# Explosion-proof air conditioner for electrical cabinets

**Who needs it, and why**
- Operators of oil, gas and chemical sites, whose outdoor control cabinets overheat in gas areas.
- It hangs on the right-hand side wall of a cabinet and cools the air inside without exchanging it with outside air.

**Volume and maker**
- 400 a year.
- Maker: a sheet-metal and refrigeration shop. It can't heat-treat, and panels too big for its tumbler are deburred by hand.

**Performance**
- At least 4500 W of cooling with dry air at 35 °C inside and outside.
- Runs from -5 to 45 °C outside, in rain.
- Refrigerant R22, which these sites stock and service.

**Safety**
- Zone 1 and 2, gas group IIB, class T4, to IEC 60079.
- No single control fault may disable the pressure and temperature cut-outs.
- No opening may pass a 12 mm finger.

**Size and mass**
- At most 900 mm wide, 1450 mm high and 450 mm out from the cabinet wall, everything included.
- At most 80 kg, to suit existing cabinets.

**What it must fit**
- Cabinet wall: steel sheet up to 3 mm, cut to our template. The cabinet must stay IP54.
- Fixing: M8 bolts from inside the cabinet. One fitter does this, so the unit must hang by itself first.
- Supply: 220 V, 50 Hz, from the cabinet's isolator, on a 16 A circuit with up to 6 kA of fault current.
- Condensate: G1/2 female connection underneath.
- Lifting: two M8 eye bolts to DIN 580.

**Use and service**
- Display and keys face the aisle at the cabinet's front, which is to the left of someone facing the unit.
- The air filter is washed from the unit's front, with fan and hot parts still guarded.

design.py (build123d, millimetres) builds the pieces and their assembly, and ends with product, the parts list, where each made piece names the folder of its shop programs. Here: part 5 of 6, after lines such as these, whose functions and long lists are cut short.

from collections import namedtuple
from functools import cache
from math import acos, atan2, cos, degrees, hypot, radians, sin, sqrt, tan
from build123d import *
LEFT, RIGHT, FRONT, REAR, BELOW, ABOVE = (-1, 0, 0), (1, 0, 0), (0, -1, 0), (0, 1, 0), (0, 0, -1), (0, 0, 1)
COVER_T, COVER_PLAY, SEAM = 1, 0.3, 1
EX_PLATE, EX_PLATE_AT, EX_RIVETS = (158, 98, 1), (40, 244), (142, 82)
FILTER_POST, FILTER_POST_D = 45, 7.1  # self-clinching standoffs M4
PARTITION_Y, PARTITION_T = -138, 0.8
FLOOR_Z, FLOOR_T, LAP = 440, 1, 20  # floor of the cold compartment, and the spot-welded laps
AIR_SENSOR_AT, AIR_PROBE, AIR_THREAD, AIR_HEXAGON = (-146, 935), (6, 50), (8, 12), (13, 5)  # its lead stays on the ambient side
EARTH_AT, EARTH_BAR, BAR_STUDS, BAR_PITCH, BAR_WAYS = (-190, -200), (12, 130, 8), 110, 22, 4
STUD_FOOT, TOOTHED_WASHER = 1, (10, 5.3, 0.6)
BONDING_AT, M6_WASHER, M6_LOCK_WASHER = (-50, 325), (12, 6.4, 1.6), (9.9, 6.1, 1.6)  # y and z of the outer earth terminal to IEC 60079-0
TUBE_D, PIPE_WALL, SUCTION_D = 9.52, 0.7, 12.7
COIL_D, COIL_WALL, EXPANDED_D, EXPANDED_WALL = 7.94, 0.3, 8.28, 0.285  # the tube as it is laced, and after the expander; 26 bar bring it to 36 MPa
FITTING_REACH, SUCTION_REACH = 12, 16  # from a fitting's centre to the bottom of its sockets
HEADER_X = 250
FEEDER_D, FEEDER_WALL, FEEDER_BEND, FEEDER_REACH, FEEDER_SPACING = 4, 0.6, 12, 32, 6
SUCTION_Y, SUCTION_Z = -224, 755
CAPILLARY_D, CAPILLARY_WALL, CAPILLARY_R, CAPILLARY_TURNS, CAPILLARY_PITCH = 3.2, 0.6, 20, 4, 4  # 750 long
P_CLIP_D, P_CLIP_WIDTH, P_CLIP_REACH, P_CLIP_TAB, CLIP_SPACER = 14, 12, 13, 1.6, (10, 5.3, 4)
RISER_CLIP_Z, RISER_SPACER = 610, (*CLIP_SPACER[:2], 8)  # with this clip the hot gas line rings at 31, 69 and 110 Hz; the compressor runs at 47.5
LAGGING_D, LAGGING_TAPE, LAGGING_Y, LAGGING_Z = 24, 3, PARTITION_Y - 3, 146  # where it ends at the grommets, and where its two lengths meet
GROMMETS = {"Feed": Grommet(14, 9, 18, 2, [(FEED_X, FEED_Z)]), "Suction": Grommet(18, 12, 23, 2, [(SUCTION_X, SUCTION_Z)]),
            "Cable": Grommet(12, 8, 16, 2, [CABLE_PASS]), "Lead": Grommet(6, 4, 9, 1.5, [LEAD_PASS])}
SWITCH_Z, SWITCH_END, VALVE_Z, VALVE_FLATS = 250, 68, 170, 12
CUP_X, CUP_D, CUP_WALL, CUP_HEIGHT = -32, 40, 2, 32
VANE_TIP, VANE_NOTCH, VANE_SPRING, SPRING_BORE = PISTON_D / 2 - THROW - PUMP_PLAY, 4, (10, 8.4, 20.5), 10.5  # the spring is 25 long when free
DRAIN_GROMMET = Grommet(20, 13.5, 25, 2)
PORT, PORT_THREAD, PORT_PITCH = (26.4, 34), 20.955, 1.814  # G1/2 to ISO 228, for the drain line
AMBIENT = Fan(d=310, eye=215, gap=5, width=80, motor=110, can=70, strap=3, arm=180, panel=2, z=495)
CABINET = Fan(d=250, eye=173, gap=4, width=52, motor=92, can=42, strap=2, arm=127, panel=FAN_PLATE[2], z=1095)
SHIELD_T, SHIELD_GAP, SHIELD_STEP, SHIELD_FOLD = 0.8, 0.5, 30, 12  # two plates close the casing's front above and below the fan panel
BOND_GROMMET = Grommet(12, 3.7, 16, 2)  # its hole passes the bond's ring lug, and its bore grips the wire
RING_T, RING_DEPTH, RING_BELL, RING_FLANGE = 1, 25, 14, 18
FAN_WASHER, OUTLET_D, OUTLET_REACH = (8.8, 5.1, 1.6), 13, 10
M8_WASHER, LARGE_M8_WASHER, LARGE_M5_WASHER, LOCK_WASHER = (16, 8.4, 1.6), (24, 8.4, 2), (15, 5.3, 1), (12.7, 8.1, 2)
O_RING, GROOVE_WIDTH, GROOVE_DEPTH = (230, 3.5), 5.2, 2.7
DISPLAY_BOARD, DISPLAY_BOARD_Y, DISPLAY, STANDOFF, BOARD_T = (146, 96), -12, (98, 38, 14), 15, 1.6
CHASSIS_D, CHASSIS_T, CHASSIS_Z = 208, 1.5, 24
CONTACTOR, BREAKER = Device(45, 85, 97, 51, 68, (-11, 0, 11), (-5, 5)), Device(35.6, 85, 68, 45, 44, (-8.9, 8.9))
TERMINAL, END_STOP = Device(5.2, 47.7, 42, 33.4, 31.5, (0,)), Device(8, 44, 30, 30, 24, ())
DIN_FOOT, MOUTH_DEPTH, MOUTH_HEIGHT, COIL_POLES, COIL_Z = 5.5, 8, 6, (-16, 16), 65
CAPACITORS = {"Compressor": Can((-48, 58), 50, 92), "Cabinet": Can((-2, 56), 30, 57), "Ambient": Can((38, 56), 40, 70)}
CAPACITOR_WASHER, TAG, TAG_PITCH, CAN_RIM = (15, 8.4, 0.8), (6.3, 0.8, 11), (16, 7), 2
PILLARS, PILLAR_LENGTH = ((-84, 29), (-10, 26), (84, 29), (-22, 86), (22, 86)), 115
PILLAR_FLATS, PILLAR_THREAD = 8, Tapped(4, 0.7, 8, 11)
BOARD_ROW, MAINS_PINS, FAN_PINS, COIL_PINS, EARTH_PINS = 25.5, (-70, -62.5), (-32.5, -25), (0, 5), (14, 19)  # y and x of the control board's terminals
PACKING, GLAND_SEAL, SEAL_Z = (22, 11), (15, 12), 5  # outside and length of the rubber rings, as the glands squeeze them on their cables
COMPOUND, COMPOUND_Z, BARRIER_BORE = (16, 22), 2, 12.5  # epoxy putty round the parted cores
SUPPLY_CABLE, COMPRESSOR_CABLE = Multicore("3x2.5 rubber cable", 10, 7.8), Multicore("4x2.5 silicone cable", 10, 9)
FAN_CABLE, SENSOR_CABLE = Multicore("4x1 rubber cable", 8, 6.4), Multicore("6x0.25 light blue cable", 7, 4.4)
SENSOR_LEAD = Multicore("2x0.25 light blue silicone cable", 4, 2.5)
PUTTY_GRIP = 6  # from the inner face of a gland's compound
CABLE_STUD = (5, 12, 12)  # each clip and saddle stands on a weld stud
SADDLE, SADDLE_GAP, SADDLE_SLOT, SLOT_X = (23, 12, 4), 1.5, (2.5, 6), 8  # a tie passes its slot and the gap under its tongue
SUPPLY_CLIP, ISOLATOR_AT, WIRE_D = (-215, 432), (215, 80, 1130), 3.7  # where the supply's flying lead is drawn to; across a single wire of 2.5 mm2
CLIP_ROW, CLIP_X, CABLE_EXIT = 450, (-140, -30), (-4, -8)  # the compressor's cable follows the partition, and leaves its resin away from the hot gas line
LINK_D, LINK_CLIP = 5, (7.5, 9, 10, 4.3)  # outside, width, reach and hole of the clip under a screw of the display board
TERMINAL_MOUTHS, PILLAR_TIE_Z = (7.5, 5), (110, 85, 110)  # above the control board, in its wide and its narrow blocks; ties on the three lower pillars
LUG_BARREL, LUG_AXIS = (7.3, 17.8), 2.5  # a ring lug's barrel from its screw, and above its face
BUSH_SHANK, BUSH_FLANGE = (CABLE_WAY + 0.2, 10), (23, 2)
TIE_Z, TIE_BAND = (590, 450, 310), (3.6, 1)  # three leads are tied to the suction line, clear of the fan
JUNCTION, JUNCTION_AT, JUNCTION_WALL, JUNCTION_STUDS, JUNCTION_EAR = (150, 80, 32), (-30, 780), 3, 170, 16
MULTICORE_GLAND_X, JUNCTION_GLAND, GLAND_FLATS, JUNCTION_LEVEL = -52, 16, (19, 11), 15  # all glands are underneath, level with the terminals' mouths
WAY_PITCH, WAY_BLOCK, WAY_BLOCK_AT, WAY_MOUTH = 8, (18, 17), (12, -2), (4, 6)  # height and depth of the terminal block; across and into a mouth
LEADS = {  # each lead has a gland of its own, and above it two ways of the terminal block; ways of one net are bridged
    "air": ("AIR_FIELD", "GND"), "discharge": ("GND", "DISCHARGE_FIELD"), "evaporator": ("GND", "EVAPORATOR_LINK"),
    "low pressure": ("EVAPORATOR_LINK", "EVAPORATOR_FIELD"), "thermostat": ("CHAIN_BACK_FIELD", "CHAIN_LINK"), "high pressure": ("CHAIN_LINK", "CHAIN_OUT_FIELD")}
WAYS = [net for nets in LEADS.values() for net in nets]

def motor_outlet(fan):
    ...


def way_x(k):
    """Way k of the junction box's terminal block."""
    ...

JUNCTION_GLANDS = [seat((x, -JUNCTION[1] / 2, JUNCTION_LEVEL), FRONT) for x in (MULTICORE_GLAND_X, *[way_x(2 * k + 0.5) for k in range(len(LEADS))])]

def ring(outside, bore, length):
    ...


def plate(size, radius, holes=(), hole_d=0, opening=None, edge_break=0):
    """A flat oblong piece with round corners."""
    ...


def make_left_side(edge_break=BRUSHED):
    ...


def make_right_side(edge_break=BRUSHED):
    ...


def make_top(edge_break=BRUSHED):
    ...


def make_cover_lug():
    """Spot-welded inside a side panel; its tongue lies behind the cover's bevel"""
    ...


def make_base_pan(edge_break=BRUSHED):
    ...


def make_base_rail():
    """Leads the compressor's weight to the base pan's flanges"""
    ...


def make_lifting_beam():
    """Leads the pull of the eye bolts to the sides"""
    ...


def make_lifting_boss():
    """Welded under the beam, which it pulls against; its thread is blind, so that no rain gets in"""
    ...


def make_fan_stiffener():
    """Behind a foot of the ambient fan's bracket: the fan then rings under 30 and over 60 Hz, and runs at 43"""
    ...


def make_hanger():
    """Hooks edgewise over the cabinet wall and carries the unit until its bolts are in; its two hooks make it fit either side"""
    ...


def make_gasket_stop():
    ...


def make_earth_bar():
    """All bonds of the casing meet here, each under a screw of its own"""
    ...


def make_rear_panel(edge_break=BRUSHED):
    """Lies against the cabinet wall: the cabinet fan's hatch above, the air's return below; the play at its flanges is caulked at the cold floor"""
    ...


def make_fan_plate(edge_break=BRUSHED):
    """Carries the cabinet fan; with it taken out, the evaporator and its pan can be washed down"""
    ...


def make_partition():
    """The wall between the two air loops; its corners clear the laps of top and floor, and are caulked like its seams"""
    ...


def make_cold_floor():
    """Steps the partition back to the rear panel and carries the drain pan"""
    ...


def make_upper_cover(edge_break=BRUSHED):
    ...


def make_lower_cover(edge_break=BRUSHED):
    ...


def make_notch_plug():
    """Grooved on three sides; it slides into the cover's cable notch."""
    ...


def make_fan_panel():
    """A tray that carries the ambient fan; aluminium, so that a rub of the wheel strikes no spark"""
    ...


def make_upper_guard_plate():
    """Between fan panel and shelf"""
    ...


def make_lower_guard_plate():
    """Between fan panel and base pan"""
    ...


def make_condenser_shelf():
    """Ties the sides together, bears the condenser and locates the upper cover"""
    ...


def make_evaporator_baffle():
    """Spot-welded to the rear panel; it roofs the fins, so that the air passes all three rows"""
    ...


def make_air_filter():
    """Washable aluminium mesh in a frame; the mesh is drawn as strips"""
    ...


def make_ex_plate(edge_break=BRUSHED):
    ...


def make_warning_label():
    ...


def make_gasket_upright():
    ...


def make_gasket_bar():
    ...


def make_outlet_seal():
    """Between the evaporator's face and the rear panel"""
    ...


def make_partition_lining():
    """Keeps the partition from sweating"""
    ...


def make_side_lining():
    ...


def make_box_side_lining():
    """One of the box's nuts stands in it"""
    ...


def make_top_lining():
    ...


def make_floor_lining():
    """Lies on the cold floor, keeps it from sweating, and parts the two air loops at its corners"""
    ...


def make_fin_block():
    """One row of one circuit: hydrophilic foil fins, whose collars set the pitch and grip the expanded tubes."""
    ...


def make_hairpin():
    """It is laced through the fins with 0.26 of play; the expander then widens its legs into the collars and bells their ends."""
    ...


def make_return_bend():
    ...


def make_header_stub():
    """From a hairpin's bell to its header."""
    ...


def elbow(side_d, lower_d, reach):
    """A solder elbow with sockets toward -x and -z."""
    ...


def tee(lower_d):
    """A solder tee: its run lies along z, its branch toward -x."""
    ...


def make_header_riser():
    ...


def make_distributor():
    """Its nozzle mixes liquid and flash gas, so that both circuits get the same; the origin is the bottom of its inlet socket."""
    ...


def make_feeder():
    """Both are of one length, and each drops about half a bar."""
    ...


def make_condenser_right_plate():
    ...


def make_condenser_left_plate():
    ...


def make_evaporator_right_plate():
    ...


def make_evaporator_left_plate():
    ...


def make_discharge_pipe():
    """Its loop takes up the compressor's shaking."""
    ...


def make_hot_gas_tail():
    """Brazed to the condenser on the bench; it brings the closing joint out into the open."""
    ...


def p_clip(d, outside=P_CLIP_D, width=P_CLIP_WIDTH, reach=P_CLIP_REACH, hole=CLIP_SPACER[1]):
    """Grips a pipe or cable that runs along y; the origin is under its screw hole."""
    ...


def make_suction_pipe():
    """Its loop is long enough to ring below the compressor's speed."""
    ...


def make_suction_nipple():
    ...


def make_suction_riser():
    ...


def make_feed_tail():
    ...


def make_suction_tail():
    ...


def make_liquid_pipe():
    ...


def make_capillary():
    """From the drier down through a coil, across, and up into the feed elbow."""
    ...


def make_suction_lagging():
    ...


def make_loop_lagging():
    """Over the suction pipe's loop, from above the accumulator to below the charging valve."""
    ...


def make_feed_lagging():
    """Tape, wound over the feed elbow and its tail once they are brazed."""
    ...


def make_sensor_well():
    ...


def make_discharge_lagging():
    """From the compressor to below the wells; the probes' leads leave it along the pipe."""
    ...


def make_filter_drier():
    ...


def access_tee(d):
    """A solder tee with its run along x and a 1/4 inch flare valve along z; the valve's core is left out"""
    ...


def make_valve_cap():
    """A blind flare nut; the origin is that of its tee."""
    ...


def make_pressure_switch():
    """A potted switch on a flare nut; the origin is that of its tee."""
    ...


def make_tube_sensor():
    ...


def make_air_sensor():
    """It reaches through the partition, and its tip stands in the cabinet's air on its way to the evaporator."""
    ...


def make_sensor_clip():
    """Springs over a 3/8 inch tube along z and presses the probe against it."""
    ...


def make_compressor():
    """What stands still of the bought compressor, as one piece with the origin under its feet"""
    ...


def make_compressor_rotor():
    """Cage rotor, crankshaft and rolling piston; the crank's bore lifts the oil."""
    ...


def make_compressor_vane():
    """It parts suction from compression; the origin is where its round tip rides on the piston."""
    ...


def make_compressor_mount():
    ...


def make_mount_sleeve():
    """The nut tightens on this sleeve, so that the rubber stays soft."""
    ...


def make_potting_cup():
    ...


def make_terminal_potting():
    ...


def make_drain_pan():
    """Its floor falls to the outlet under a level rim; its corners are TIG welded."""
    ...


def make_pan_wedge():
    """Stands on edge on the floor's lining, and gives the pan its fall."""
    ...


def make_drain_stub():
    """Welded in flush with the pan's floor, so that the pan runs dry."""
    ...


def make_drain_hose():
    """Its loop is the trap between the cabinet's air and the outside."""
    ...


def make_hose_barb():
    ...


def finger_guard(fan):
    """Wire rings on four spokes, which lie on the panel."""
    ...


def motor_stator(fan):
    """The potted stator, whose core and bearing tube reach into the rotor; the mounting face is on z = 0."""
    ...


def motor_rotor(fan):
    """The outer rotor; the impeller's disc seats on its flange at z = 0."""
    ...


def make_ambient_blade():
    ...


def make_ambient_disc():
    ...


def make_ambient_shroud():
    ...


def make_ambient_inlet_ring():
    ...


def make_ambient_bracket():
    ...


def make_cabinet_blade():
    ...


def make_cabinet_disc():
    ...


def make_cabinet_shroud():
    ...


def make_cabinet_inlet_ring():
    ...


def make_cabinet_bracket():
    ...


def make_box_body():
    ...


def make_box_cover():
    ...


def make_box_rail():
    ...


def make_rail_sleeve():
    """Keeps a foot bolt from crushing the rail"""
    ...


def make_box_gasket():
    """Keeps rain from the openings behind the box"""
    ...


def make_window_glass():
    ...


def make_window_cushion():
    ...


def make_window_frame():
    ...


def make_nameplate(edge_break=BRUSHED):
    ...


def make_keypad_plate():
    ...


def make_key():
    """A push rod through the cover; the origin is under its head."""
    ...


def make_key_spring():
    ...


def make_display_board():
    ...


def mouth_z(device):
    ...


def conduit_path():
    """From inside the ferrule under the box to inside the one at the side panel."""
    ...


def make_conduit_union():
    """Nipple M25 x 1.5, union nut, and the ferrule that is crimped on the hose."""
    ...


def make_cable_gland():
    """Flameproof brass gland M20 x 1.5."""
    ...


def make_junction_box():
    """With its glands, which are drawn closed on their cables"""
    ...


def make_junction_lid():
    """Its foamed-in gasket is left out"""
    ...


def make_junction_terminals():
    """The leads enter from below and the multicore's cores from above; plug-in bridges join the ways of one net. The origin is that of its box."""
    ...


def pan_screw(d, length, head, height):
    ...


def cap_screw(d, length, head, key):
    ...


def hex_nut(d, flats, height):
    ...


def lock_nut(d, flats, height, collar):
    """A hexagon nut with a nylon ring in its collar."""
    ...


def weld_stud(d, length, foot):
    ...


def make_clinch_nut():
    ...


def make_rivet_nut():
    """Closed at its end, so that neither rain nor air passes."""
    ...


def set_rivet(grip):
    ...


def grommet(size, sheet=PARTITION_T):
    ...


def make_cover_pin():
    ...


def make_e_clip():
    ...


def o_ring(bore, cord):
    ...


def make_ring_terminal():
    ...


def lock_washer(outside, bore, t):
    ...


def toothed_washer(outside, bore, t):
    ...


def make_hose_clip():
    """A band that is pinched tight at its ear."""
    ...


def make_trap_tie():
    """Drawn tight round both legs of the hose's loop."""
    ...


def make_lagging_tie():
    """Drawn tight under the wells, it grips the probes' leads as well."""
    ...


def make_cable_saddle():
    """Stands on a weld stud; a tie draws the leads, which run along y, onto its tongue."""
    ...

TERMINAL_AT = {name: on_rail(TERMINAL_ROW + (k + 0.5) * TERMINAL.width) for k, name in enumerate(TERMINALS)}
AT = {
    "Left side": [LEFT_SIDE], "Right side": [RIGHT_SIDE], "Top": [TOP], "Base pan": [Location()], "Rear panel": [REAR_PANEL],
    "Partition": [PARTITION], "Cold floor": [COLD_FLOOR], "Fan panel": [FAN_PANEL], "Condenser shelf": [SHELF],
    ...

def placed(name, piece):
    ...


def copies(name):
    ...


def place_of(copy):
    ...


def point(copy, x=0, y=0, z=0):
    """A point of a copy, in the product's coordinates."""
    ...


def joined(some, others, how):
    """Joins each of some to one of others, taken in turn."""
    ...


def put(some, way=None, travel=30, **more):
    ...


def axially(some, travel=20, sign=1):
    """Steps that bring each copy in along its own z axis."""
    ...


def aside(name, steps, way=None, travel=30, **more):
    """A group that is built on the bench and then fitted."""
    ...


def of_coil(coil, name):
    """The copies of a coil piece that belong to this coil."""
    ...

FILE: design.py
def coil_steps(name, coil):
    steps = [put(f"{name} left plate-1"), put(of_coil(coil, "Fin block"), RIGHT), put(f"{name} right plate-1", RIGHT),
             put(of_coil(coil, "Hairpin"), LEFT, 450), put(of_coil(coil, "Return bend") + of_coil(coil, "Header stub"), RIGHT)]
    tees = of_coil(coil, "Header tee") + of_coil(coil, "Suction tee")
    for port, fork, riser, turn in zip(("gas", "liquid"), tees, of_coil(coil, "Header riser"), of_coil(coil, "Header elbow")):
        steps += aside(f"{name.lower()} {port} header", [put(fork), *axially([riser]), *axially([turn])], RIGHT, 60)
    return steps


def earth_steps(k):
    """A bond onto the stud of a panel."""
    return [step for name in ("Earth lug", "Stud washer", "Earth nut") for step in axially([f"{name}-{k}"])]


def bar_steps(k):
    """A bond onto way k of the earth bar."""
    return [step for name in ("Earth lug", "Earth washer", "Earth bar screw") for step in axially([copies(name)[k - 1 - BAR_WAYS]])]


def onto_studs(some):
    """Each copy comes in by the open front, between the back glands and the pipes, and goes from there onto its stud."""
    def path(at):
        off = Plane(at).z_dir * 25
        x = (at.position + off).X
        return [move for move in (list(off), [min(max(x, -215), 100) - x, 0, 0], [0, -250, 0]) if any(move)]

    return [put(copy, path=path(place_of(copy))) for copy in some]


def fan_joins(name, panel):
    blades = copies(f"{name} blade")
    return [*joined(blades, [f"{name} disc-1"], "weld"), *joined(blades, [f"{name} shroud-1"], "weld"),  # TIG along both edges
            *joined(copies(f"{name} bracket nut"), [f"{name} bracket-1"], "press"), *joined(copies(f"{name} guard nut"), [panel], "press")]

def fan_steps(name):
    """A fan onto the panel that carries it."""
    way = tuple(Plane(AT[f"{name} bracket"][0]).z_dir)
    against = tuple(-v for v in way)
    impeller = [put(f"{name} disc-1"), put(copies(f"{name} blade"), against), put(f"{name} shroud-1", against)]
    fan = [put(f"{name} bracket-1"), *axially(f"{name} bracket nut"),
           put([f"{name} motor stator-1", f"{name} motor rotor-1"], against, 160), *axially(f"{name} motor washer"), *axially(f"{name} motor screw"),
           *[step for part in ("cable clip", "clip screw", "clip nut") for step in axially(f"{name} {part}")],
           *aside(f"{name.lower()} impeller", impeller, against, 130), *axially(f"{name} impeller washer", 130), *axially(f"{name} impeller screw", 130)]
    return [*axially(f"{name} guard nut"), put(f"{name} inlet ring-1", way), *axially(f"{name} ring rivet"), *aside(f"{name.lower()} fan", fan, way, 40),
            *[step for part in ("bracket washer", "bracket screw", "guard", "guard screw") for step in axially(f"{name} {part}")]]


# ---------------------------------------------------------------- Words for the wiring
def in_box(x, y, z):
    return point("Box body-1", x, y, z)


def in_junction(x, y):
    return point("Junction box-1", x, y, JUNCTION_LEVEL)


def heading(copy, direction):
    """A direction of a copy, in the product's coordinates."""
    return [round(v, 4) for v in (place_of(copy) * Pos(direction)).position - place_of(copy).position]


def wire_end(copy, by, at, out, **more):
    return {"on": copy, "by": by, "at": point(copy, *at), "out": heading(copy, out), **more}


def ferrule(copy, device, side, pole=0, clamp=0, **more):
    """In an upper (1) or lower (-1) terminal of a device on the rail."""
    return wire_end(copy, "ferrule", (device.poles[pole], side * device.height / 2, mouth_z(device) + device.clamps[clamp]), (0, side, 0), **more)


def terminal_of(name):
    kind = "Earth terminal" if name.endswith("PE") else "Rail terminal"
    return f"{kind}-{AT[kind].index(TERMINAL_AT[name]) + 1}"


def terminals(side, *names, **more):
    return {name: ferrule(terminal_of(name), TERMINAL, side, **more) for name in names}


def junction_ways(side, *numbers):
    """Ferrules in the lower (-1) or upper (1) clamps of neighbouring ways; they are crimped once the cable is through its gland."""
    at = (way_x(sum(numbers) / len(numbers)), WAY_BLOCK_AT[1] + side * WAY_BLOCK[0] / 2, JUNCTION_LEVEL)
    return wire_end("Junction terminals-1", "ferrule", at, (0, side, 0), row=RIGHT, pitch=WAY_PITCH, fitted_in_place=True)


def receptacle(name, pole, row=-1, by="spade 6.3"):
    """Insulated, on the near (-1) or far (1) tag of a capacitor's left (-1) or right (1) pole; a flag leaves its tag sideways."""
    at = (pole * TAG_PITCH[0] / 2, row * TAG_PITCH[1] / 2, CAPACITORS[name].height - CAN_RIM + TAG[2])
    return wire_end(f"{name} capacitor-1", by, at, (pole, 0, 0) if by == "flag" else ABOVE)


def earth_lug(k):
    return wire_end(f"Earth lug-{k}", "ring M5", (LUG_BARREL[1], 0, LUG_AXIS), RIGHT, drawn=f"Earth lug-{k}")


def sheath_end(putty):
    """A cable's sheath ends at the outer face of its gland's compound."""
    return {"on": putty, "by": "strip", "at": point(putty, z=COMPOUND[1]), "along": heading(putty, BELOW)}


def gripped(copy, z):
    """By a bush or a tight grommet, or by a seal or the compound of a gland."""
    return {"by": copy, "at": point(copy, z=z), "along": heading(copy, BELOW)}


def clipped(copy, outside=P_CLIP_D, reach=P_CLIP_REACH):
    return {"by": copy, "at": point(copy, reach, 0, outside / 2), "along": heading(copy, REAR)}


def saddled(k, d):
    copy = f"Cable saddle-{k}"
    return {"tie": copy, "at": point(copy, P_CLIP_REACH, 0, SADDLE[2] + d / 2), "along": heading(copy, REAR)}


def on_pillar(k, d):
    """Tied along the right side of a pillar."""
    x, y = PILLARS[k - 1]
    return {"tie": f"Board pillar-{k}", "at": in_box(x + 0.6 * PILLAR_FLATS + d / 2, y, PILLAR_TIE_Z[k - 1]), "along": heading("Box body-1", ABOVE)}


def in_gland(k):
    return {"by": "Junction box-1", "at": in_junction(JUNCTION_GLANDS[k].position.X, -(JUNCTION[1] + JUNCTION_GLAND) / 2), "along": ABOVE}


def breakout(at, along):
    return {"at": in_box(*at), "along": heading("Box body-1", along)}


def dressed(nodes, first, *stops):
    """Wires in the box, bent by hand. The first and last stop name an end or hold, and how far they run straight out of it; the others are points of the box."""
    def straight(name, length):
        node = nodes[name]
        return [[round(v, 3) for v in Vector(node["at"]) + Vector(node.get("out") or node["along"]) * length]] if length else []

    *spots, last = stops
    return {"via": [first[0], *straight(*first), *[in_box(*p) for p in spots], *straight(*last), last[0]], "dressed": True}


def before_block(pins, mouth, y):
    """A point of the box, straight before a terminal block of the control board."""
    return sum(pins) / 2, y, CHASSIS_Z + CHASSIS_T + PILLAR_LENGTH + BOARD_T + TERMINAL_MOUTHS[mouth]


def up_conduit(k):
    """From the bush in the side panel to the gland under the box, a cable follows its hose."""
    hose = conduit_path()
    return {"via": ["bush", *[point(f"Conduit-{k}", *(hose @ (n / 12))) for n in range(12, -1, -1)], "packing"], "in": f"Conduit-{k}", "dressed": True}


def wire(net, start, finish, size, amps):
    return [net, *[name if "." in name else f"{name}.1" for name in (start, finish)], size, amps]


def cable(multicore, start, finish, cores):
    """cores: net, colour and amps of each."""
    return {"kind": multicore.kind, "d": multicore.d, "from": start, "to": finish,
            "cores": [[net, str(k), str(k), colour, amps] for k, (net, colour, amps) in enumerate(cores, 1)]}


def bared(start, size, cores, finishes):
    """A cable's cores, from the end of its sheath to their terminals."""
    return [wire(net, f"{start}.{k}", finish, f"{size} {colour}", amps) for k, ((net, colour, amps), finish) in enumerate(zip(cores, finishes), 1)]


# ---------------------------------------------------------------- Harnesses
def switchgear_wiring():
    """Wired on the bench; all that only the breaker protects is 2.5 mm2. The neutral goes by way of the two bridged N terminals."""
    ends = {"breaker L": ferrule("Circuit breaker-1", BREAKER, 1, 0), "breaker N": ferrule("Circuit breaker-1", BREAKER, 1, 1),
            "contactor L": ferrule("Contactor-1", CONTACTOR, 1, 2), "contactor N": ferrule("Contactor-1", CONTACTOR, 1, 1),
            "contactor R": ferrule("Contactor-1", CONTACTOR, -1, 1, 1), "plate": earth_lug(1),
            "tag R": receptacle("Compressor", -1, by="flag"), "tag S": receptacle("Compressor", 1, by="flag"),
            **{f"{fan.lower()} tag {core}": receptacle(fan, pole) for fan in ("Cabinet", "Ambient") for core, pole in (("L", -1), ("Z", 1))},
            **terminals(1, "compressor S", "cabinet L", "cabinet Z", "cabinet N", "ambient N", "ambient L", "ambient Z", "supply PE")}
    holds = {"left pillar": on_pillar(1, WIRE_D), "middle pillar": on_pillar(2, 4.4)}
    runs = [[("breaker L", 15.5), (20, 33, 65), (-18, 33, 65), ("contactor L", 15.5)],
            [("breaker N", 15.5), (40, 30, 48), ("ambient N", 34)],
            [("cabinet N", 37), (-22, 33, 52), ("contactor N", 15.5)],
            [("supply PE", 15), ("plate", 12.8)],
            [("contactor R", 15.5), (-52, -83, 106), (-84, -61, 106), (-84, -10, 98), ("left pillar", -17)],  # wide of the plate's screws
            [("left pillar", 16.5), ("tag R", 13)],
            [("compressor S", 18), (-21, 14, 116), (-21, 34, 116), ("tag S", 18)],
            [("cabinet L", 20), ("middle pillar", -12)], [("middle pillar", 26), ("cabinet tag L", 20)],
            [("cabinet Z", 20), ("middle pillar", -12)], [("middle pillar", 26), ("cabinet tag Z", 20)],
            [("ambient L", 17), (24, 18, 124), ("ambient tag L", 20)], [("ambient Z", 17), (29, 18, 124), ("ambient tag Z", 20)]]
    return {"name": "Switchgear", "after": "Pillar screw-1", "ends": ends, "holds": holds, "runs": [dressed(ends | holds, *run) for run in runs],
            "wires": [wire("AC_L", "breaker L", "contactor L", "2.5 mm2 brown", 11), wire("AC_N", "breaker N", "ambient N", "2.5 mm2 blue", 11),
                      wire("AC_N", "cabinet N", "contactor N", "2.5 mm2 blue", 6.8), wire("PE", "supply PE", "plate", "2.5 mm2 green-yellow", 0),
                      wire("COMPRESSOR_R", "contactor R", "tag R", "2.5 mm2 blue", 4.5), wire("COMPRESSOR_S", "tag S", "compressor S", "2.5 mm2 black", 4.5),
                      wire("AC_CABINET_FAN", "cabinet tag L", "cabinet L", "1 mm2 brown", 0.8), wire("CABINET_Z", "cabinet tag Z", "cabinet Z", "1 mm2 black", 0.6),
                      wire("AC_AMBIENT_FAN", "ambient tag L", "ambient L", "1 mm2 brown", 2.9), wire("AMBIENT_Z", "ambient tag Z", "ambient Z", "1 mm2 black", 1.7)]}


def board_wiring():
    """Four pairs, which go onto the switchgear on the bench and into the control board once that is screwed on.
    The fans' wires lie behind its fuse of T6.3 A; the zener barriers are earthed twice."""
    ends = {**{ref: {"board": "Control board-1", "ref": ref, "after": "Board screw-1"} for ref in ("J1", "J2", "J3", "J6")},
            "contactor L": ferrule("Contactor-1", CONTACTOR, 1, 2, 1), "contactor N": ferrule("Contactor-1", CONTACTOR, 1, 1, 1),
            **{f"coil A{k}": wire_end("Contactor-1", "ferrule", (x, CONTACTOR.height / 2, COIL_Z), REAR) for k, x in enumerate(COIL_POLES, 1)},
            "cabinet tag": receptacle("Cabinet", -1, 1), "ambient tag": receptacle("Ambient", -1, 1), **terminals(1, "compressor PE", "cabinet PE")}
    holds = {"mains pair": breakout((-42, 29, 104), ABOVE), "fan pair": breakout((-19, 38, 132), REAR),
             "coil pair": breakout((-15, 3, 108), RIGHT), "earth pair": breakout((-13, 8, 74), ABOVE)}
    runs = [[("J1", 0), before_block(MAINS_PINS, 0, 3), (-64, 3, 130), ("mains pair", 10)],
            [("mains pair", -9), ("contactor N", 15.5)], [("mains pair", -9), ("contactor L", 15.5)],
            [("J2", 0), before_block(FAN_PINS, 0, 6), (-28, 6, 132), ("fan pair", -8)],
            [("fan pair", 16), ("cabinet tag", 34)], [("fan pair", 16), ("ambient tag", 27)],
            [("J3", 0), before_block(COIL_PINS, 1, 5), ("coil pair", 17)],
            [("coil pair", -42), (-62, 26, 108), ("coil A1", 12)], [("coil pair", -15), (-30, 26, 108), ("coil A2", 12)],
            [("J6", 0), before_block(EARTH_PINS, 1, 5), (16, 5, 94), ("earth pair", 16)],
            [("earth pair", -8), ("compressor PE", 13)], [("earth pair", -8), ("cabinet PE", 13)]]
    return {"name": "Control board", "after": "Pillar screw-1", "ends": ends, "holds": holds, "runs": [dressed(ends | holds, *run) for run in runs],
            "wires": [wire("AC_N", "contactor N", "J1.1", "2.5 mm2 blue", 0.1), wire("AC_L", "contactor L", "J1.2", "2.5 mm2 brown", 3.8),
                      wire("AC_CABINET_FAN", "J2.1", "cabinet tag", "1 mm2 brown", 0.8), wire("AC_AMBIENT_FAN", "J2.2", "ambient tag", "1 mm2 brown", 2.9),
                      wire("CONTACTOR_FEED", "J3.1", "coil A1", "0.75 mm2 red", 0.22), wire("CONTACTOR_COIL", "J3.2", "coil A2", "0.75 mm2 white", 0.22),
                      wire("GND>PE", "J6.1", "compressor PE", "1.5 mm2 green-yellow", 0), wire("GND>PE", "J6.2", "cabinet PE", "1.5 mm2 green-yellow", 0)]}


def display_link():
    """Sleeved, as it passes mains wires, and clipped to the cover; with its loop the cover lifts 200 before J4 is unplugged."""
    cores = (("+5V", "red", 0.19), ("GND", "black", 0.19), ("DIN", "yellow", 0.001), ("LOAD", "green", 0.001), ("CLK", "orange", 0.001),
             ("KEY_UP", "white", 0.001), ("KEY_DOWN", "grey", 0.001))
    loop = [in_box(*p) for p in ((22, 68, 170), (28, 45, 152), (30, 5, 148), (36, -45, 128), (5, -80, 122), (-48, -70, 142))]
    return {"name": "Display link", "after": "Link clip-1",
            "ends": {"J4": {"board": "Control board-1", "ref": "J4"}, "display": {"board": "Display board-1", "ref": "J1"}},
            "holds": {"clip": clipped("Link clip-1", LINK_CLIP[0], LINK_CLIP[2])},
            "runs": [{"via": ["J4", 310, *loop, "clip", 85, in_box(-46, -4, 150), in_box(-38, -32, 139), "display"], "cover": "grey sleeve"}],
            "wires": [wire(net, f"J4.{k}", f"display.{k}", f"AWG24 {colour}", amps) for k, (net, colour, amps) in enumerate(cores, 1)]}


def supply_cable():
    """A flying lead of 1.5 m for the cabinet's isolator. The rear gland anchors it, and its earth core is the longest."""
    cores = (("SUPPLY_L", "brown", 11), ("SUPPLY_N", "blue", 11), ("PE", "green-yellow", 0))
    ends = {"isolator": {"by": "open", "at": ISOLATOR_AT, "out": BELOW}, "sheath": sheath_end("Supply compound-1"),
            **{f"breaker {core}": ferrule("Circuit breaker-1", BREAKER, -1, pole, fitted_in_place=True) for pole, core in enumerate("LN")},
            **terminals(-1, "supply PE", fitted_in_place=True)}
    holds = {"rear gland": gripped("Supply seal-1", GLAND_SEAL[1] / 2), "clip": clipped("Cable clip-4"),
             "seal": gripped("Supply sheath seal-1", GLAND_SEAL[1] / 2), "putty": gripped("Supply compound-1", PUTTY_GRIP)}
    tails = [[("putty", 70), (74, -91, 62), ("breaker L", 21)], [("putty", 76), (80, -85, 68), ("breaker N", 15.5)],
             [("putty", 92), (62, -94, 86), (31, -92, 84), ("supply PE", 24)]]
    return {"name": "Supply", "after": "Gasket bar-1", "ends": ends, "holds": holds,
            "runs": [["rear gland", 1500, (-180, 80, 190), (0, 90, 90), (190, 80, 260), "isolator"],
                     ["rear gland", 250, (-205, -85, 310), (-215, -140, 375), "clip", 225, (-212, -185, 476), (-205, -262, 440), "seal", 18, "sheath", 16, "putty"],
                     *[dressed(ends | holds, *tail) for tail in tails]],
            "cables": [cable(SUPPLY_CABLE, "isolator", "sheath", cores)], "wires": bared("sheath", "2.5 mm2", cores, [tail[-1][0] for tail in tails])}


def motor_cable(multicore, size, cores, ends, holds, conduit, route, tails):
    """From a motor, where it is potted in, by its route to a conduit and through the barrier gland; tails lead its cores to their terminals."""
    fans = zip(copies("Fan cable bush"), copies("Fan packing ring"), copies("Fan compound"))
    bush, packing, putty = (("Cable bush-1", "Packing ring-1", "Compressor compound-1"), *fans)[conduit - 1]
    ends = ends | {"sheath": sheath_end(putty)}
    holds = holds | {"bush": gripped(bush, -BUSH_SHANK[1] / 2), "packing": gripped(packing, PACKING[1] / 2), "putty": gripped(putty, PUTTY_GRIP)}
    return {"ends": ends, "holds": holds,
            "runs": [["motor", *route, "bush"], up_conduit(conduit), ["packing", 7.5, "sheath", 16, "putty"], *[dressed(ends | holds, *tail) for tail in tails]],
            "cables": [cable(multicore, "motor", "sheath", cores)], "wires": bared("sheath", size, cores, [tail[-1][0] for tail in tails])}


def compressor_cable():
    """The contactor switches C and R, and 50 uF feed S. Two free bends above the resin take up the shaking."""
    cores = (("COMPRESSOR_C", "brown", 6.7), ("COMPRESSOR_R", "blue", 5), ("COMPRESSOR_S", "black", 4.5), ("PE", "green-yellow", 0))
    ends = {"motor": wire_end("Terminal potting-1", "mould", (*CABLE_EXIT, CUP_HEIGHT - 2), ABOVE),
            **{f"contactor {core}": ferrule("Contactor-1", CONTACTOR, -1, pole, fitted_in_place=True) for core, pole in (("C", 2), ("R", 1))},
            **terminals(-1, "compressor S", "compressor PE", fitted_in_place=True)}
    holds = {f"clip {k}": clipped(f"Cable clip-{k}") for k in (1, 2, 3)}
    route = [200, (70, -160, 400), (25, -155, 450), "clip 3", 110.5, "clip 2", 280, (-200, -175, 415), (-262, -168, 325), "clip 1", 190, (-235, -155, 140)]
    tails = [[("putty", 25), (-46, -95, 52), ("contactor C", 22)], [("putty", 32), ("contactor R", 16)],
             [("putty", 30), (-42, -89, 38), ("compressor S", 32)], [("putty", 23), (-40, -99, 36), ("compressor PE", 44)]]
    return {"name": "Compressor", "after": "Conduit-1", **motor_cable(COMPRESSOR_CABLE, "2.5 mm2", cores, ends, holds, 1, route, tails)}


def fan_cable(name, fan, amps, z_amps, clips, conduit, route, tails, **holds):
    """A relay feeds L, and Z through the capacitor. The earth core has a loop, so that it lets go last."""
    cores = ((f"AC_{name.upper()}_FAN", "brown", amps), (f"{name.upper()}_Z", "black", z_amps), ("AC_N", "blue", amps), ("PE", "green-yellow", 0))
    ends = {"motor": wire_end(f"{name} motor stator-1", "lead", motor_outlet(fan).position, FRONT), **terminals(-1, *[tail[-1][0] for tail in tails], fitted_in_place=True)}
    holds |= {**{f"arm {k}": clipped(f"{name} cable clip-{k}") for k in (1, 2)}, **{f"clip {k}": clipped(f"Fan cable clip-{k}") for k in clips}}
    return motor_cable(FAN_CABLE, "1 mm2", cores, ends, holds, conduit, route, tails)


def cabinet_fan_cable():
    """With clips 5 and 6 opened, the S in them gives 300 through the grommet, to draw the fan from its hatch."""
    route = [26.5, "arm 1", 35, "arm 2", 150, (-15, -90, 935), (-50, -95, 908), "grommet", 240, (-75, -175, 903), (-130, -185, 890), (-188, -153, 840), "clip 6", 230, (-238, -155, 690),
             "clip 5", 195, (-276, -196, 825), "clip 4", 250.2, "clip 3", 250.2, "clip 2", 190, (-238, -227, 135)]
    tails = [[("putty", 22), ("cabinet L", 16)], [("putty", 24), ("cabinet Z", 16)], [("putty", 22), ("cabinet N", 16)], [("putty", 20), (-9, -92, 68), ("cabinet PE", 14)]]
    return {"name": "Cabinet fan", "after": "Hatch screw-1",
            **fan_cable("Cabinet", CABINET, 0.8, 0.6, (2, 3, 4, 5, 6), 2, route, tails, grommet=gripped("Cable grommet-1", -PARTITION_T / 2))}


def ambient_fan_cable():
    """Its bight under the wheel lets the fan panel come out of the casing."""
    route = [26.5, "arm 1", 79, "arm 2", 390, (-40, -186, 262), (-150, -230, 265), (-240, -280, 298), "clip 1", 190, (-238, -299, 135)]
    tails = [[("putty", 29), (15, -92, 37), ("ambient L", 14)], [("putty", 33), (20, -88, 37), ("ambient Z", 14)], [("putty", 25), (10, -96, 37), ("ambient N", 14)],
             [("putty", 21), (25, -102, 37), (25, -94, 68), ("ambient PE", 15)]]
    return {"name": "Ambient fan", "after": "Clip nut-2", **fan_cable("Ambient", AMBIENT, 2.9, 1.7, (1,), 3, route, tails)}


def sensor_multicore():
    """Intrinsically safe. In the box its cores are sleeved and tied to the right pillar, 50 from the mains terminals."""
    cores = [(net, colour, 0.014) for net, colour in (("DISCHARGE_FIELD", "white"), ("CHAIN_OUT_FIELD", "brown"), ("CHAIN_BACK_FIELD", "green"),
                                                      ("AIR_FIELD", "yellow"), ("EVAPORATOR_FIELD", "grey"), ("GND", "pink"))]
    ways = {f"way {k + 1}": k for k in [WAYS.index(net) for net, _, _ in cores]}
    return {"name": "Sensor multicore", "after": "Conduit-1",
            "ends": {"J5": {"board": "Control board-1", "ref": "J5", "fitted_in_place": True}, "sheath": sheath_end("Sensor compound-1"),
                     "junction": {"on": "Junction box-1", "by": "strip", "at": in_junction(MULTICORE_GLAND_X, -30), "along": ABOVE},
                     **{name: junction_ways(1, k) for name, k in ways.items()}},
            "holds": {"pillar": on_pillar(3, 5), "putty": gripped("Sensor compound-1", PUTTY_GRIP), "seal": gripped("Sensor sheath seal-1", GLAND_SEAL[1] / 2),
                      "saddle": saddled(4, SENSOR_CABLE.d), "gland": in_gland(0), "fan": {"at": in_junction(-42, 24), "along": RIGHT}},
            "runs": [{"via": ["J5", 105, in_box(80, 36, 170), in_box(86, 12, 150), "pillar", 130, in_box(95, 60, 50), "putty"], "cover": "light blue sleeve"},
                     ["putty", 16, "sheath", 18, "seal", 215, (-205, -260, 585), (-200, -175, 615), "saddle", 155, (-88, -152, 660), "gland", 18, "junction",
                      60, in_junction(MULTICORE_GLAND_X, 18), "fan"],
                     *[{"via": ["fan", in_junction(way_x(k), 24), name], "dressed": True} for name, k in ways.items()]],
            "cables": [cable(SENSOR_CABLE, "sheath", "junction", cores)],
            "wires": bared("sheath", "0.25 mm2", cores, [f"J5.{k + 1}" for k in range(len(cores))]) + bared("junction", "0.25 mm2", cores, ways)}


def sensor_leads():
    """Each thermistor and switch comes with its lead. They rise into their glands from below, so that water drips off."""
    probes = {"discharge": "Tube sensor-1", "thermostat": "Discharge thermostat-1", "evaporator": "Tube sensor-2"}
    bundle = [round(1.2 * SENSOR_LEAD.d * sqrt(count), 1) for count in range(6)]
    fanned = {"discharge": 145, "evaporator": 130, "low pressure": 115, "thermostat": 102, "high pressure": 90}
    return {"name": "Sensor leads", "after": "Conduit-1",
            "ends": {"air": wire_end("Air sensor-1", "lead", (0, 0, AIR_HEXAGON[1]), ABOVE),
                     **{name: wire_end(copy, "lead", (0, 0, 0), BELOW) for name, copy in probes.items()},
                     **{name: wire_end(f"{name.capitalize()} switch-1", "lead", (0, 0, SWITCH_END), ABOVE) for name in ("low pressure", "high pressure")},
                     **{f"{name} ways": junction_ways(-1, 2 * k, 2 * k + 1) for k, name in enumerate(LEADS)}},
            "holds": {**{f"{name} gland": in_gland(k) for k, name in enumerate(LEADS, 1)}, "grommet": gripped("Lead grommet-1", -PARTITION_T / 2),
                      **{f"saddle {k}": saddled(k, d) for k, d in ((5, SENSOR_LEAD.d), (6, SENSOR_LEAD.d), (7, bundle[5]), (8, bundle[4]))},
                      **{f"tie {k}": {"tie": "Suction lagging-1", "at": (HEADER_X - (LAGGING_D + bundle[3]) / 2, SUCTION_Y, z), "along": ABOVE} for k, z in enumerate(TIE_Z, 1)}},
            "runs": [["air", 140, (-146, -160, 912), "saddle 5", 90.2, "saddle 6", 160, (-125, -165, 680), (-80, -175, 682), "air gland"],
                     ["discharge", 140, (190, -232, 300), (210, -226, 266), "tie 3"], ["thermostat", 150, (190, -248, 300), (212, -236, 260), "tie 3"],
                     ["low pressure", 150, (246, -316, 265), (236, -262, 272), "tie 3"],
                     ["tie 3", 140.2, "tie 2", 140.2, "tie 1", 150, (226, -185, 660), "saddle 8", 110.5, "saddle 7"],
                     ["evaporator", 105, (257, -90, 600), "grommet", 120, (245, -162, 640), "saddle 8"],
                     ["high pressure", 195, (115, -280, 703), (105, -180, 680), "saddle 7"],
                     *[["saddle 7", length, f"{name} gland"] for name, length in fanned.items()], *[[f"{name} gland", 32, f"{name} ways"] for name in LEADS]],
            "cables": [cable(SENSOR_LEAD, name, f"{name} ways", [(net, colour, 0.014) for net, colour in zip(nets, ("brown", "white"))]) for name, nets in LEADS.items()]}


def earth_bond(name, after, lugs, *runs, **holds):
    return {"name": f"{name} bond", "after": after, "ends": {"start": earth_lug(lugs[0]), "finish": earth_lug(lugs[1])}, "holds": holds, "runs": list(runs),
            "wires": [wire("PE", "start", "finish", "2.5 mm2 green-yellow", 0)]}


def earth_bonds():
    """The box to the earth bar, the bar to case, rear panel and lower cover, and the case to the upper cover.
    A cover can be set aside before its nut is undone; its loop is bent by hand to stand clear of cover and fins."""
    down_side = [150, (-280, -297, 497), (-268, -275, 470), "saddle 1", 120.2, "saddle 2", 120.2, "saddle 3", 190, (-266, -250, 55), (-240, -213, 20)]
    lower_loop = [(-120, -362, 60), (-120, -362, 200), (-155, -362, 250), (-210, -362, 250), (-245, -362, 200), (-245, -362, 85), (-221, -380.5, 60)]
    upper_loop = [(-224, -348.5, 1284), (-224, -355, 1135), (-246, -362, 1135), (-246, -365, 1284), (-200, -368, 1284), (-181, -380.5, 1284)]
    return [earth_bond("Box", "Earth lug-9", (2, 9), ["start", *down_side, "finish"], **{f"saddle {k}": saddled(k, WIRE_D) for k in (1, 2, 3)}),
            earth_bond("Case", "Earth lug-10", (3, 10), ["start", 135, (-265, -170, 40), "finish"]),
            earth_bond("Rear panel", "Earth lug-11", (4, 11), ["start", 220, (-240, -40, 45), (-215, -95, 25), (-235, -145, 20), "finish"]),
            earth_bond("Lower cover", "@lower guard plate", (8, 5), ["start", 150, (-125, -280, 35), "grommet"],
                       {"via": ["grommet", *lower_loop, "finish"], "dressed": True}, grommet=gripped("Bond grommet-1", -SHIELD_T / 2)),
            earth_bond("Upper cover", "Earth lug-6", (6, 7), {"via": ["start", *upper_loop, "finish"], "dressed": True})]


if __name__ == "__main__":
    pan_m5, pan_m4, clinch_nut, probe, switch = pan_screw(5, 10, 9.5, 3.7), pan_screw(4, 8, 8, 3.1), make_clinch_nut(), make_tube_sensor(), make_pressure_switch()
    nut_m8, large_washer, gland, union = hex_nut(8, 13, 6.8), ring(*LARGE_M8_WASHER), make_cable_gland(), make_conduit_union()
    motor_screw, fan_washer, earth_washer, spacer = pan_screw(5, 12, 9.5, 3.7), lock_washer(*FAN_WASHER), toothed_washer(*TOOTHED_WASHER), ring(*CLIP_SPACER)
    lock_nut_m8, lock_nut_m5, cable_clip = lock_nut(8, 13, 6.8, 2.4), lock_nut(5, 8, 4.7, 1.5), p_clip(FAN_CABLE.d)
    assembly = Compound(children=[
        *placed("Left side", make_left_side()),  # Left side
        *placed("Right side", make_right_side()),  # Right side
        *placed("Top", make_top()),  # Top
        *placed("Base pan", make_base_pan()),  # Base pan
        *placed("Rear panel", make_rear_panel()),  # Rear panel
        *placed("Partition", make_partition()),  # Partition
        *placed("Cold floor", make_cold_floor()),  # Cold floor
        *placed("Fan panel", make_fan_panel()),  # Fan panel
        *placed("Fan stiffener", make_fan_stiffener()),  # Fan stiffener
        *placed("Upper guard plate", make_upper_guard_plate()),  # Upper guard plate
        *placed("Lower guard plate", make_lower_guard_plate()),  # Lower guard plate
        *placed("Guard plate screw", pan_m5),  # Guard plate screw
        *placed("Bond grommet", grommet(BOND_GROMMET, SHIELD_T)),  # Bond grommet
        *placed("Condenser shelf", make_condenser_shelf()),  # Condenser shelf
        *placed("Cover lug", make_cover_lug()),  # Cover lug
        *placed("Upper cover", make_upper_cover()),  # Upper cover
        *placed("Lower cover", make_lower_cover()),  # Lower cover
        *placed("Cover pin", make_cover_pin()),  # Cover pin
        *placed("Notch plug", make_notch_plug()),  # Notch plug
        *placed("Ex plate", make_ex_plate()),  # Ex plate
        *placed("Plate rivet", set_rivet(COVER_T + EX_PLATE[2])),  # Plate rivet
        *placed("Warning label", make_warning_label()),  # Warning label
        *placed("Air filter", make_air_filter()),  # Air filter
        *placed("Filter post", ring(FILTER_POST_D, 4, FILTER_POST)),  # Filter post
        *placed("Filter screw", pan_m4),  # Filter screw
        *placed("Gasket upright", make_gasket_upright()),  # Gasket upright
        *placed("Gasket bar", make_gasket_bar()),  # Gasket bar
        *placed("Outlet seal", make_outlet_seal()),  # Outlet seal
        *placed("Partition lining", make_partition_lining()),  # Partition lining
        *placed("Side lining", make_side_lining()),  # Side lining
        *placed("Box side lining", make_box_side_lining()),  # Box side lining
        *placed("Top lining", make_top_lining()),  # Top lining
        *placed("Floor lining", make_floor_lining()),  # Floor lining
        *placed("Evaporator baffle", make_evaporator_baffle()),  # Evaporator baffle
        *placed("Base rail", make_base_rail()),  # Base rail
        *placed("Lifting beam", make_lifting_beam()),  # Lifting beam
        *placed("Hanger", make_hanger()),  # Hanger
        *placed("Gasket stop", make_gasket_stop()),  # Gasket stop
        *placed("Mounting nut", make_rivet_nut()),  # Mounting nut
        *placed("Lifting boss", make_lifting_boss()),  # Lifting boss
        *placed("Fan plate", make_fan_plate()),  # Fan plate
        *placed("Hatch screw", pan_m5),  # Hatch screw
        *placed("Hatch nut", clinch_nut),  # Hatch nut
        *placed("Cover washer", ring(*LARGE_M5_WASHER)),  # Cover washer
        *placed("Cover screw", pan_m5),  # Cover screw
        *placed("Lug nut", clinch_nut),  # Lug nut
        *placed("Rear screw", pan_m5),  # Rear screw
        *placed("Rear nut", clinch_nut),  # Rear nut
        *placed("Floor nut", clinch_nut),  # Floor nut
        *placed("Base screw", pan_m5),  # Base screw
        *placed("Base nut", clinch_nut),  # Base nut
        *placed("Flange nut", clinch_nut),  # Flange nut
        *placed("Fan panel screw", pan_m5),  # Fan panel screw
        *placed("Shelf screw", pan_m5),  # Shelf screw
        *placed("Condenser screw", pan_m5),  # Condenser screw
        *placed("Evaporator screw", pan_m5),  # Evaporator screw
        *placed("Evaporator nut", clinch_nut),  # Evaporator nut
        *placed("Feed grommet", grommet(GROMMETS["Feed"])),  # Feed grommet
        *placed("Suction grommet", grommet(GROMMETS["Suction"])),  # Suction grommet
        *placed("Cable grommet", grommet(GROMMETS["Cable"])),  # Cable grommet
        *placed("Lead grommet", grommet(GROMMETS["Lead"])),  # Lead grommet
        *placed("Supply gland", gland),  # Supply gland
        *placed("Supply locknut", hex_nut(20, 24, 3)),  # Supply locknut
        *placed("Earth stud", weld_stud(5, 20, 12)),  # Earth stud
        *placed("Bar spacer", spacer),  # Bar spacer
        *placed("Earth bar", make_earth_bar()),  # Earth bar
        *placed("Earth bar screw", pan_m5),  # Earth bar screw
        *placed("Earth washer", earth_washer),  # Earth washer
        *placed("Stud washer", earth_washer),  # Stud washer
        *placed("Earth lug", make_ring_terminal()),  # Earth lug
        *placed("Earth nut", hex_nut(5, 8, 4.7)),  # Earth nut
        *placed("Bonding stud", weld_stud(6, 20, 14)),  # Bonding stud
        *placed("Bonding washer", ring(*M6_WASHER)),  # Bonding washer
        *placed("Bonding lock washer", lock_washer(*M6_LOCK_WASHER)),  # Bonding lock washer
        *placed("Bonding nut", hex_nut(6, 10, 5.2)),  # Bonding nut
        *placed("Junction box", make_junction_box()),  # Junction box

        *placed("Junction terminals", make_junction_terminals()),  # Junction terminals
        *placed("Junction lid", make_junction_lid()),  # Junction lid
        *placed("Terminal screw", pan_m4),  # Terminal screw
        *placed("Lid screw", pan_m4),  # Lid screw
        *placed("Junction stud", weld_stud(5, 12, 6.5)),  # Junction stud
        *placed("Junction nut", lock_nut_m5),  # Junction nut
        *placed("Cable saddle", make_cable_saddle()),  # Cable saddle
        *placed("Cable stud", weld_stud(*CABLE_STUD)),  # Cable stud
        *placed("Cable clip", p_clip(COMPRESSOR_CABLE.d)),  # Cable clip
        *placed("Fan cable clip", cable_clip),  # Fan cable clip
        *placed("Fan clip nut", lock_nut_m5),  # Fan clip nut
        *placed("Saddle nut", lock_nut_m5),  # Saddle nut
        *placed("Cable clip nut", lock_nut_m5),  # Cable clip nut
        *placed("Condenser left plate", make_condenser_left_plate()),  # Condenser left plate
        *placed("Condenser right plate", make_condenser_right_plate()),  # Condenser right plate
        *placed("Evaporator left plate", make_evaporator_left_plate()),  # Evaporator left plate
        *placed("Evaporator right plate", make_evaporator_right_plate()),  # Evaporator right plate
        *placed("Fin block", make_fin_block()),  # Fin block
        *placed("Hairpin", make_hairpin()),  # Hairpin
        *placed("Header stub", make_header_stub()),  # Header stub
        *placed("Return bend", make_return_bend()),  # Return bend
        *placed("Header tee", tee(TUBE_D)),  # Header tee
        *placed("Suction tee", tee(SUCTION_D)),  # Suction tee
        *placed("Header riser", make_header_riser()),  # Header riser
        *placed("Header elbow", elbow(COIL_D, TUBE_D, FITTING_REACH)),  # Header elbow
        *placed("Distributor", make_distributor()),  # Distributor
        *placed("Feeder", make_feeder()),  # Feeder
        *placed("Feeder elbow", elbow(COIL_D, FEEDER_D, FITTING_REACH)),  # Feeder elbow
        *placed("Discharge pipe", make_discharge_pipe()),  # Discharge pipe
        *placed("Hot gas tail", make_hot_gas_tail()),  # Hot gas tail
        *placed("Pipe clip", p_clip(TUBE_D)),  # Pipe clip
        *placed("Riser spacer", ring(*RISER_SPACER)),  # Riser spacer
        *placed("Riser screw", pan_screw(5, 25, 9.5, 3.7)),  # Riser screw
        *placed("Clip spacer", spacer),  # Clip spacer
        *placed("Clip screw", pan_screw(5, 16, 9.5, 3.7)),  # Clip screw
        *placed("Clip nut", lock_nut_m5),  # Clip nut
        *placed("Suction pipe", make_suction_pipe()),  # Suction pipe
        *placed("Suction nipple", make_suction_nipple()),  # Suction nipple
        *placed("Suction riser", make_suction_riser()),  # Suction riser
        *placed("Feed tail", make_feed_tail()),  # Feed tail
        *placed("Suction tail", make_suction_tail()),  # Suction tail
        *placed("Feed elbow", elbow(TUBE_D, CAPILLARY_D, FITTING_REACH)),  # Feed elbow
        *placed("Suction elbow", elbow(SUCTION_D, SUCTION_D, SUCTION_REACH)),  # Suction elbow
        *placed("Liquid pipe", make_liquid_pipe()),  # Liquid pipe
        *placed("Filter drier", make_filter_drier()),  # Filter drier
        *placed("Capillary", make_capillary()),  # Capillary
        *placed("Suction lagging", make_suction_lagging()),  # Suction lagging
        *placed("Loop lagging", make_loop_lagging()),  # Loop lagging
        *placed("Feed lagging", make_feed_lagging()),  # Feed lagging
        *placed("Discharge access tee", access_tee(TUBE_D)),  # Discharge access tee
        *placed("Suction access tee", access_tee(SUCTION_D)),  # Suction access tee
        *placed("High pressure switch", switch),  # High pressure switch
        *placed("Low pressure switch", switch),  # Low pressure switch
        *placed("Valve cap", make_valve_cap()),  # Valve cap
        *placed("Tube sensor", probe),  # Tube sensor
        *placed("Discharge thermostat", probe),  # Discharge thermostat
        *placed("Sensor clip", make_sensor_clip()),  # Sensor clip
        *placed("Sensor well", make_sensor_well()),  # Sensor well
        *placed("Discharge lagging", make_discharge_lagging()),  # Discharge lagging
        *placed("Lagging tie", make_lagging_tie()),  # Lagging tie
        *placed("Compressor", make_compressor()),  # Compressor
        *placed("Compressor rotor", make_compressor_rotor()),  # Compressor rotor
        *placed("Compressor vane", make_compressor_vane()),  # Compressor vane
        *placed("Vane spring", ring(*VANE_SPRING)),  # Vane spring
        *placed("Compressor stud", weld_stud(8, 40, 9)),  # Compressor stud
        *placed("Compressor mount", make_compressor_mount()),  # Compressor mount
        *placed("Mount sleeve", make_mount_sleeve()),  # Mount sleeve
        *placed("Mount washer", large_washer),  # Mount washer
        *placed("Mount nut", lock_nut_m8),  # Mount nut
        *placed("Potting cup", make_potting_cup()),  # Potting cup
        *placed("Terminal potting", make_terminal_potting()),  # Terminal potting
        *placed("Drain pan", make_drain_pan()),  # Drain pan
        *placed("Pan wedge", make_pan_wedge()),  # Pan wedge
        *placed("Drain stub", make_drain_stub()),  # Drain stub
        *placed("Drain grommet", grommet(DRAIN_GROMMET, FLOOR_T)),  # Drain grommet
        *placed("Drain hose", make_drain_hose()),  # Drain hose
        *placed("Hose clip", make_hose_clip()),  # Hose clip
        *placed("Trap tie", make_trap_tie()),  # Trap tie
        *placed("Drain port", ring(PORT[0], PORT_THREAD, PORT[1])),  # Drain port
        *placed("Hose barb", make_hose_barb()),  # Hose barb
        *placed("Ambient inlet ring", make_ambient_inlet_ring()),  # Ambient inlet ring
        *placed("Ambient ring rivet", set_rivet(AMBIENT.panel + RING_T)),  # Ambient ring rivet
        *placed("Ambient guard", finger_guard(AMBIENT)),  # Ambient guard
        *placed("Ambient guard nut", clinch_nut),  # Ambient guard nut
        *placed("Ambient guard screw", pan_m5),  # Ambient guard screw
        *placed("Ambient shroud", make_ambient_shroud()),  # Ambient shroud
        *placed("Ambient blade", make_ambient_blade()),  # Ambient blade
        *placed("Ambient disc", make_ambient_disc()),  # Ambient disc
        *placed("Ambient impeller washer", fan_washer),  # Ambient impeller washer
        *placed("Ambient impeller screw", pan_m5),  # Ambient impeller screw
        *placed("Ambient motor rotor", motor_rotor(AMBIENT)),  # Ambient motor rotor
        *placed("Ambient motor stator", motor_stator(AMBIENT)),  # Ambient motor stator
        *placed("Ambient motor washer", fan_washer),  # Ambient motor washer
        *placed("Ambient motor screw", motor_screw),  # Ambient motor screw
        *placed("Ambient bracket", make_ambient_bracket()),  # Ambient bracket
        *placed("Ambient bracket nut", clinch_nut),  # Ambient bracket nut
        *placed("Ambient bracket washer", fan_washer),  # Ambient bracket washer
        *placed("Ambient bracket screw", motor_screw),  # Ambient bracket screw
        *placed("Ambient cable clip", cable_clip),  # Ambient cable clip
        *placed("Ambient clip screw", motor_screw),  # Ambient clip screw
        *placed("Ambient clip nut", lock_nut_m5),  # Ambient clip nut
        *placed("Cabinet inlet ring", make_cabinet_inlet_ring()),  # Cabinet inlet ring
        *placed("Cabinet ring rivet", set_rivet(CABINET.panel + RING_T)),  # Cabinet ring rivet
        *placed("Cabinet guard", finger_guard(CABINET)),  # Cabinet guard
        *placed("Cabinet guard nut", clinch_nut),  # Cabinet guard nut
        *placed("Cabinet guard screw", pan_m5),  # Cabinet guard screw
        *placed("Cabinet shroud", make_cabinet_shroud()),  # Cabinet shroud
        *placed("Cabinet blade", make_cabinet_blade()),  # Cabinet blade
        *placed("Cabinet disc", make_cabinet_disc()),  # Cabinet disc
        *placed("Cabinet impeller washer", fan_washer),  # Cabinet impeller washer
        *placed("Cabinet impeller screw", pan_m5),  # Cabinet impeller screw
        *placed("Cabinet motor rotor", motor_rotor(CABINET)),  # Cabinet motor rotor
        *placed("Cabinet motor stator", motor_stator(CABINET)),  # Cabinet motor stator
        *placed("Cabinet motor washer", fan_washer),  # Cabinet motor washer
        *placed("Cabinet motor screw", motor_screw),  # Cabinet motor screw
        *placed("Cabinet bracket", make_cabinet_bracket()),  # Cabinet bracket
        *placed("Cabinet bracket nut", clinch_nut),  # Cabinet bracket nut
        *placed("Cabinet bracket washer", fan_washer),  # Cabinet bracket washer
        *placed("Cabinet bracket screw", pan_m5),  # Cabinet bracket screw
        *placed("Cabinet cable clip", cable_clip),  # Cabinet cable clip
        *placed("Cabinet clip screw", motor_screw),  # Cabinet clip screw
        *placed("Cabinet clip nut", lock_nut_m5),  # Cabinet clip nut
        *placed("Air sensor", make_air_sensor()),  # Air sensor
        *placed("Sensor nut", nut_m8),  # Sensor nut
        *placed("Box rail", make_box_rail()),  # Box rail
        *placed("Box gasket", make_box_gasket()),  # Box gasket
        *placed("Box body", make_box_body()),  # Box body
        *placed("Box cover", make_box_cover()),  # Box cover
        *placed("Cover seal", o_ring(*O_RING)),  # Cover seal
        *placed("Foot washer", ring(*M8_WASHER)),  # Foot washer
        *placed("Foot bolt", cap_screw(8, 40, 13, 6)),  # Foot bolt
        *placed("Rail sleeve", make_rail_sleeve()),  # Rail sleeve
        *placed("Rail spacer", large_washer),  # Rail spacer
        *placed("Backing washer", large_washer),  # Backing washer
        *placed("Foot nut", lock_nut_m8),  # Foot nut
        *placed("Lock washer", lock_washer(*LOCK_WASHER)),  # Lock washer
        *placed("Cover bolt", cap_screw(8, 35, 13, 6)),  # Cover bolt
        *placed("Jacking screw", cap_screw(8, 30, 13, 6)),  # Jacking screw
        *placed("Jacking nut", nut_m8),  # Jacking nut
        *placed("Nameplate", make_nameplate()),  # Nameplate
        *placed("Keypad plate", make_keypad_plate()),  # Keypad plate
        *placed("Window glass", make_window_glass()),  # Window glass
        *placed("Window cushion", make_window_cushion()),  # Window cushion
        *placed("Window frame", make_window_frame()),  # Window frame
        *placed("Window screw", cap_screw(4, 30, 7, 3)),  # Window screw
        *placed("Standoff", hex_nut(4, 7, STANDOFF)),  # Standoff
        *placed("Display board", make_display_board()),  # Display board
        *placed("Display", plate(DISPLAY, 0.5)),  # Display
        *placed("Link clip", p_clip(LINK_D, *LINK_CLIP)),  # Link clip
        *placed("Display screw", pan_m4),  # Display screw
        *placed("Key", make_key()),  # Key
        *placed("Key spring", make_key_spring()),  # Key spring
        *placed("Key clip", make_e_clip()),  # Key clip
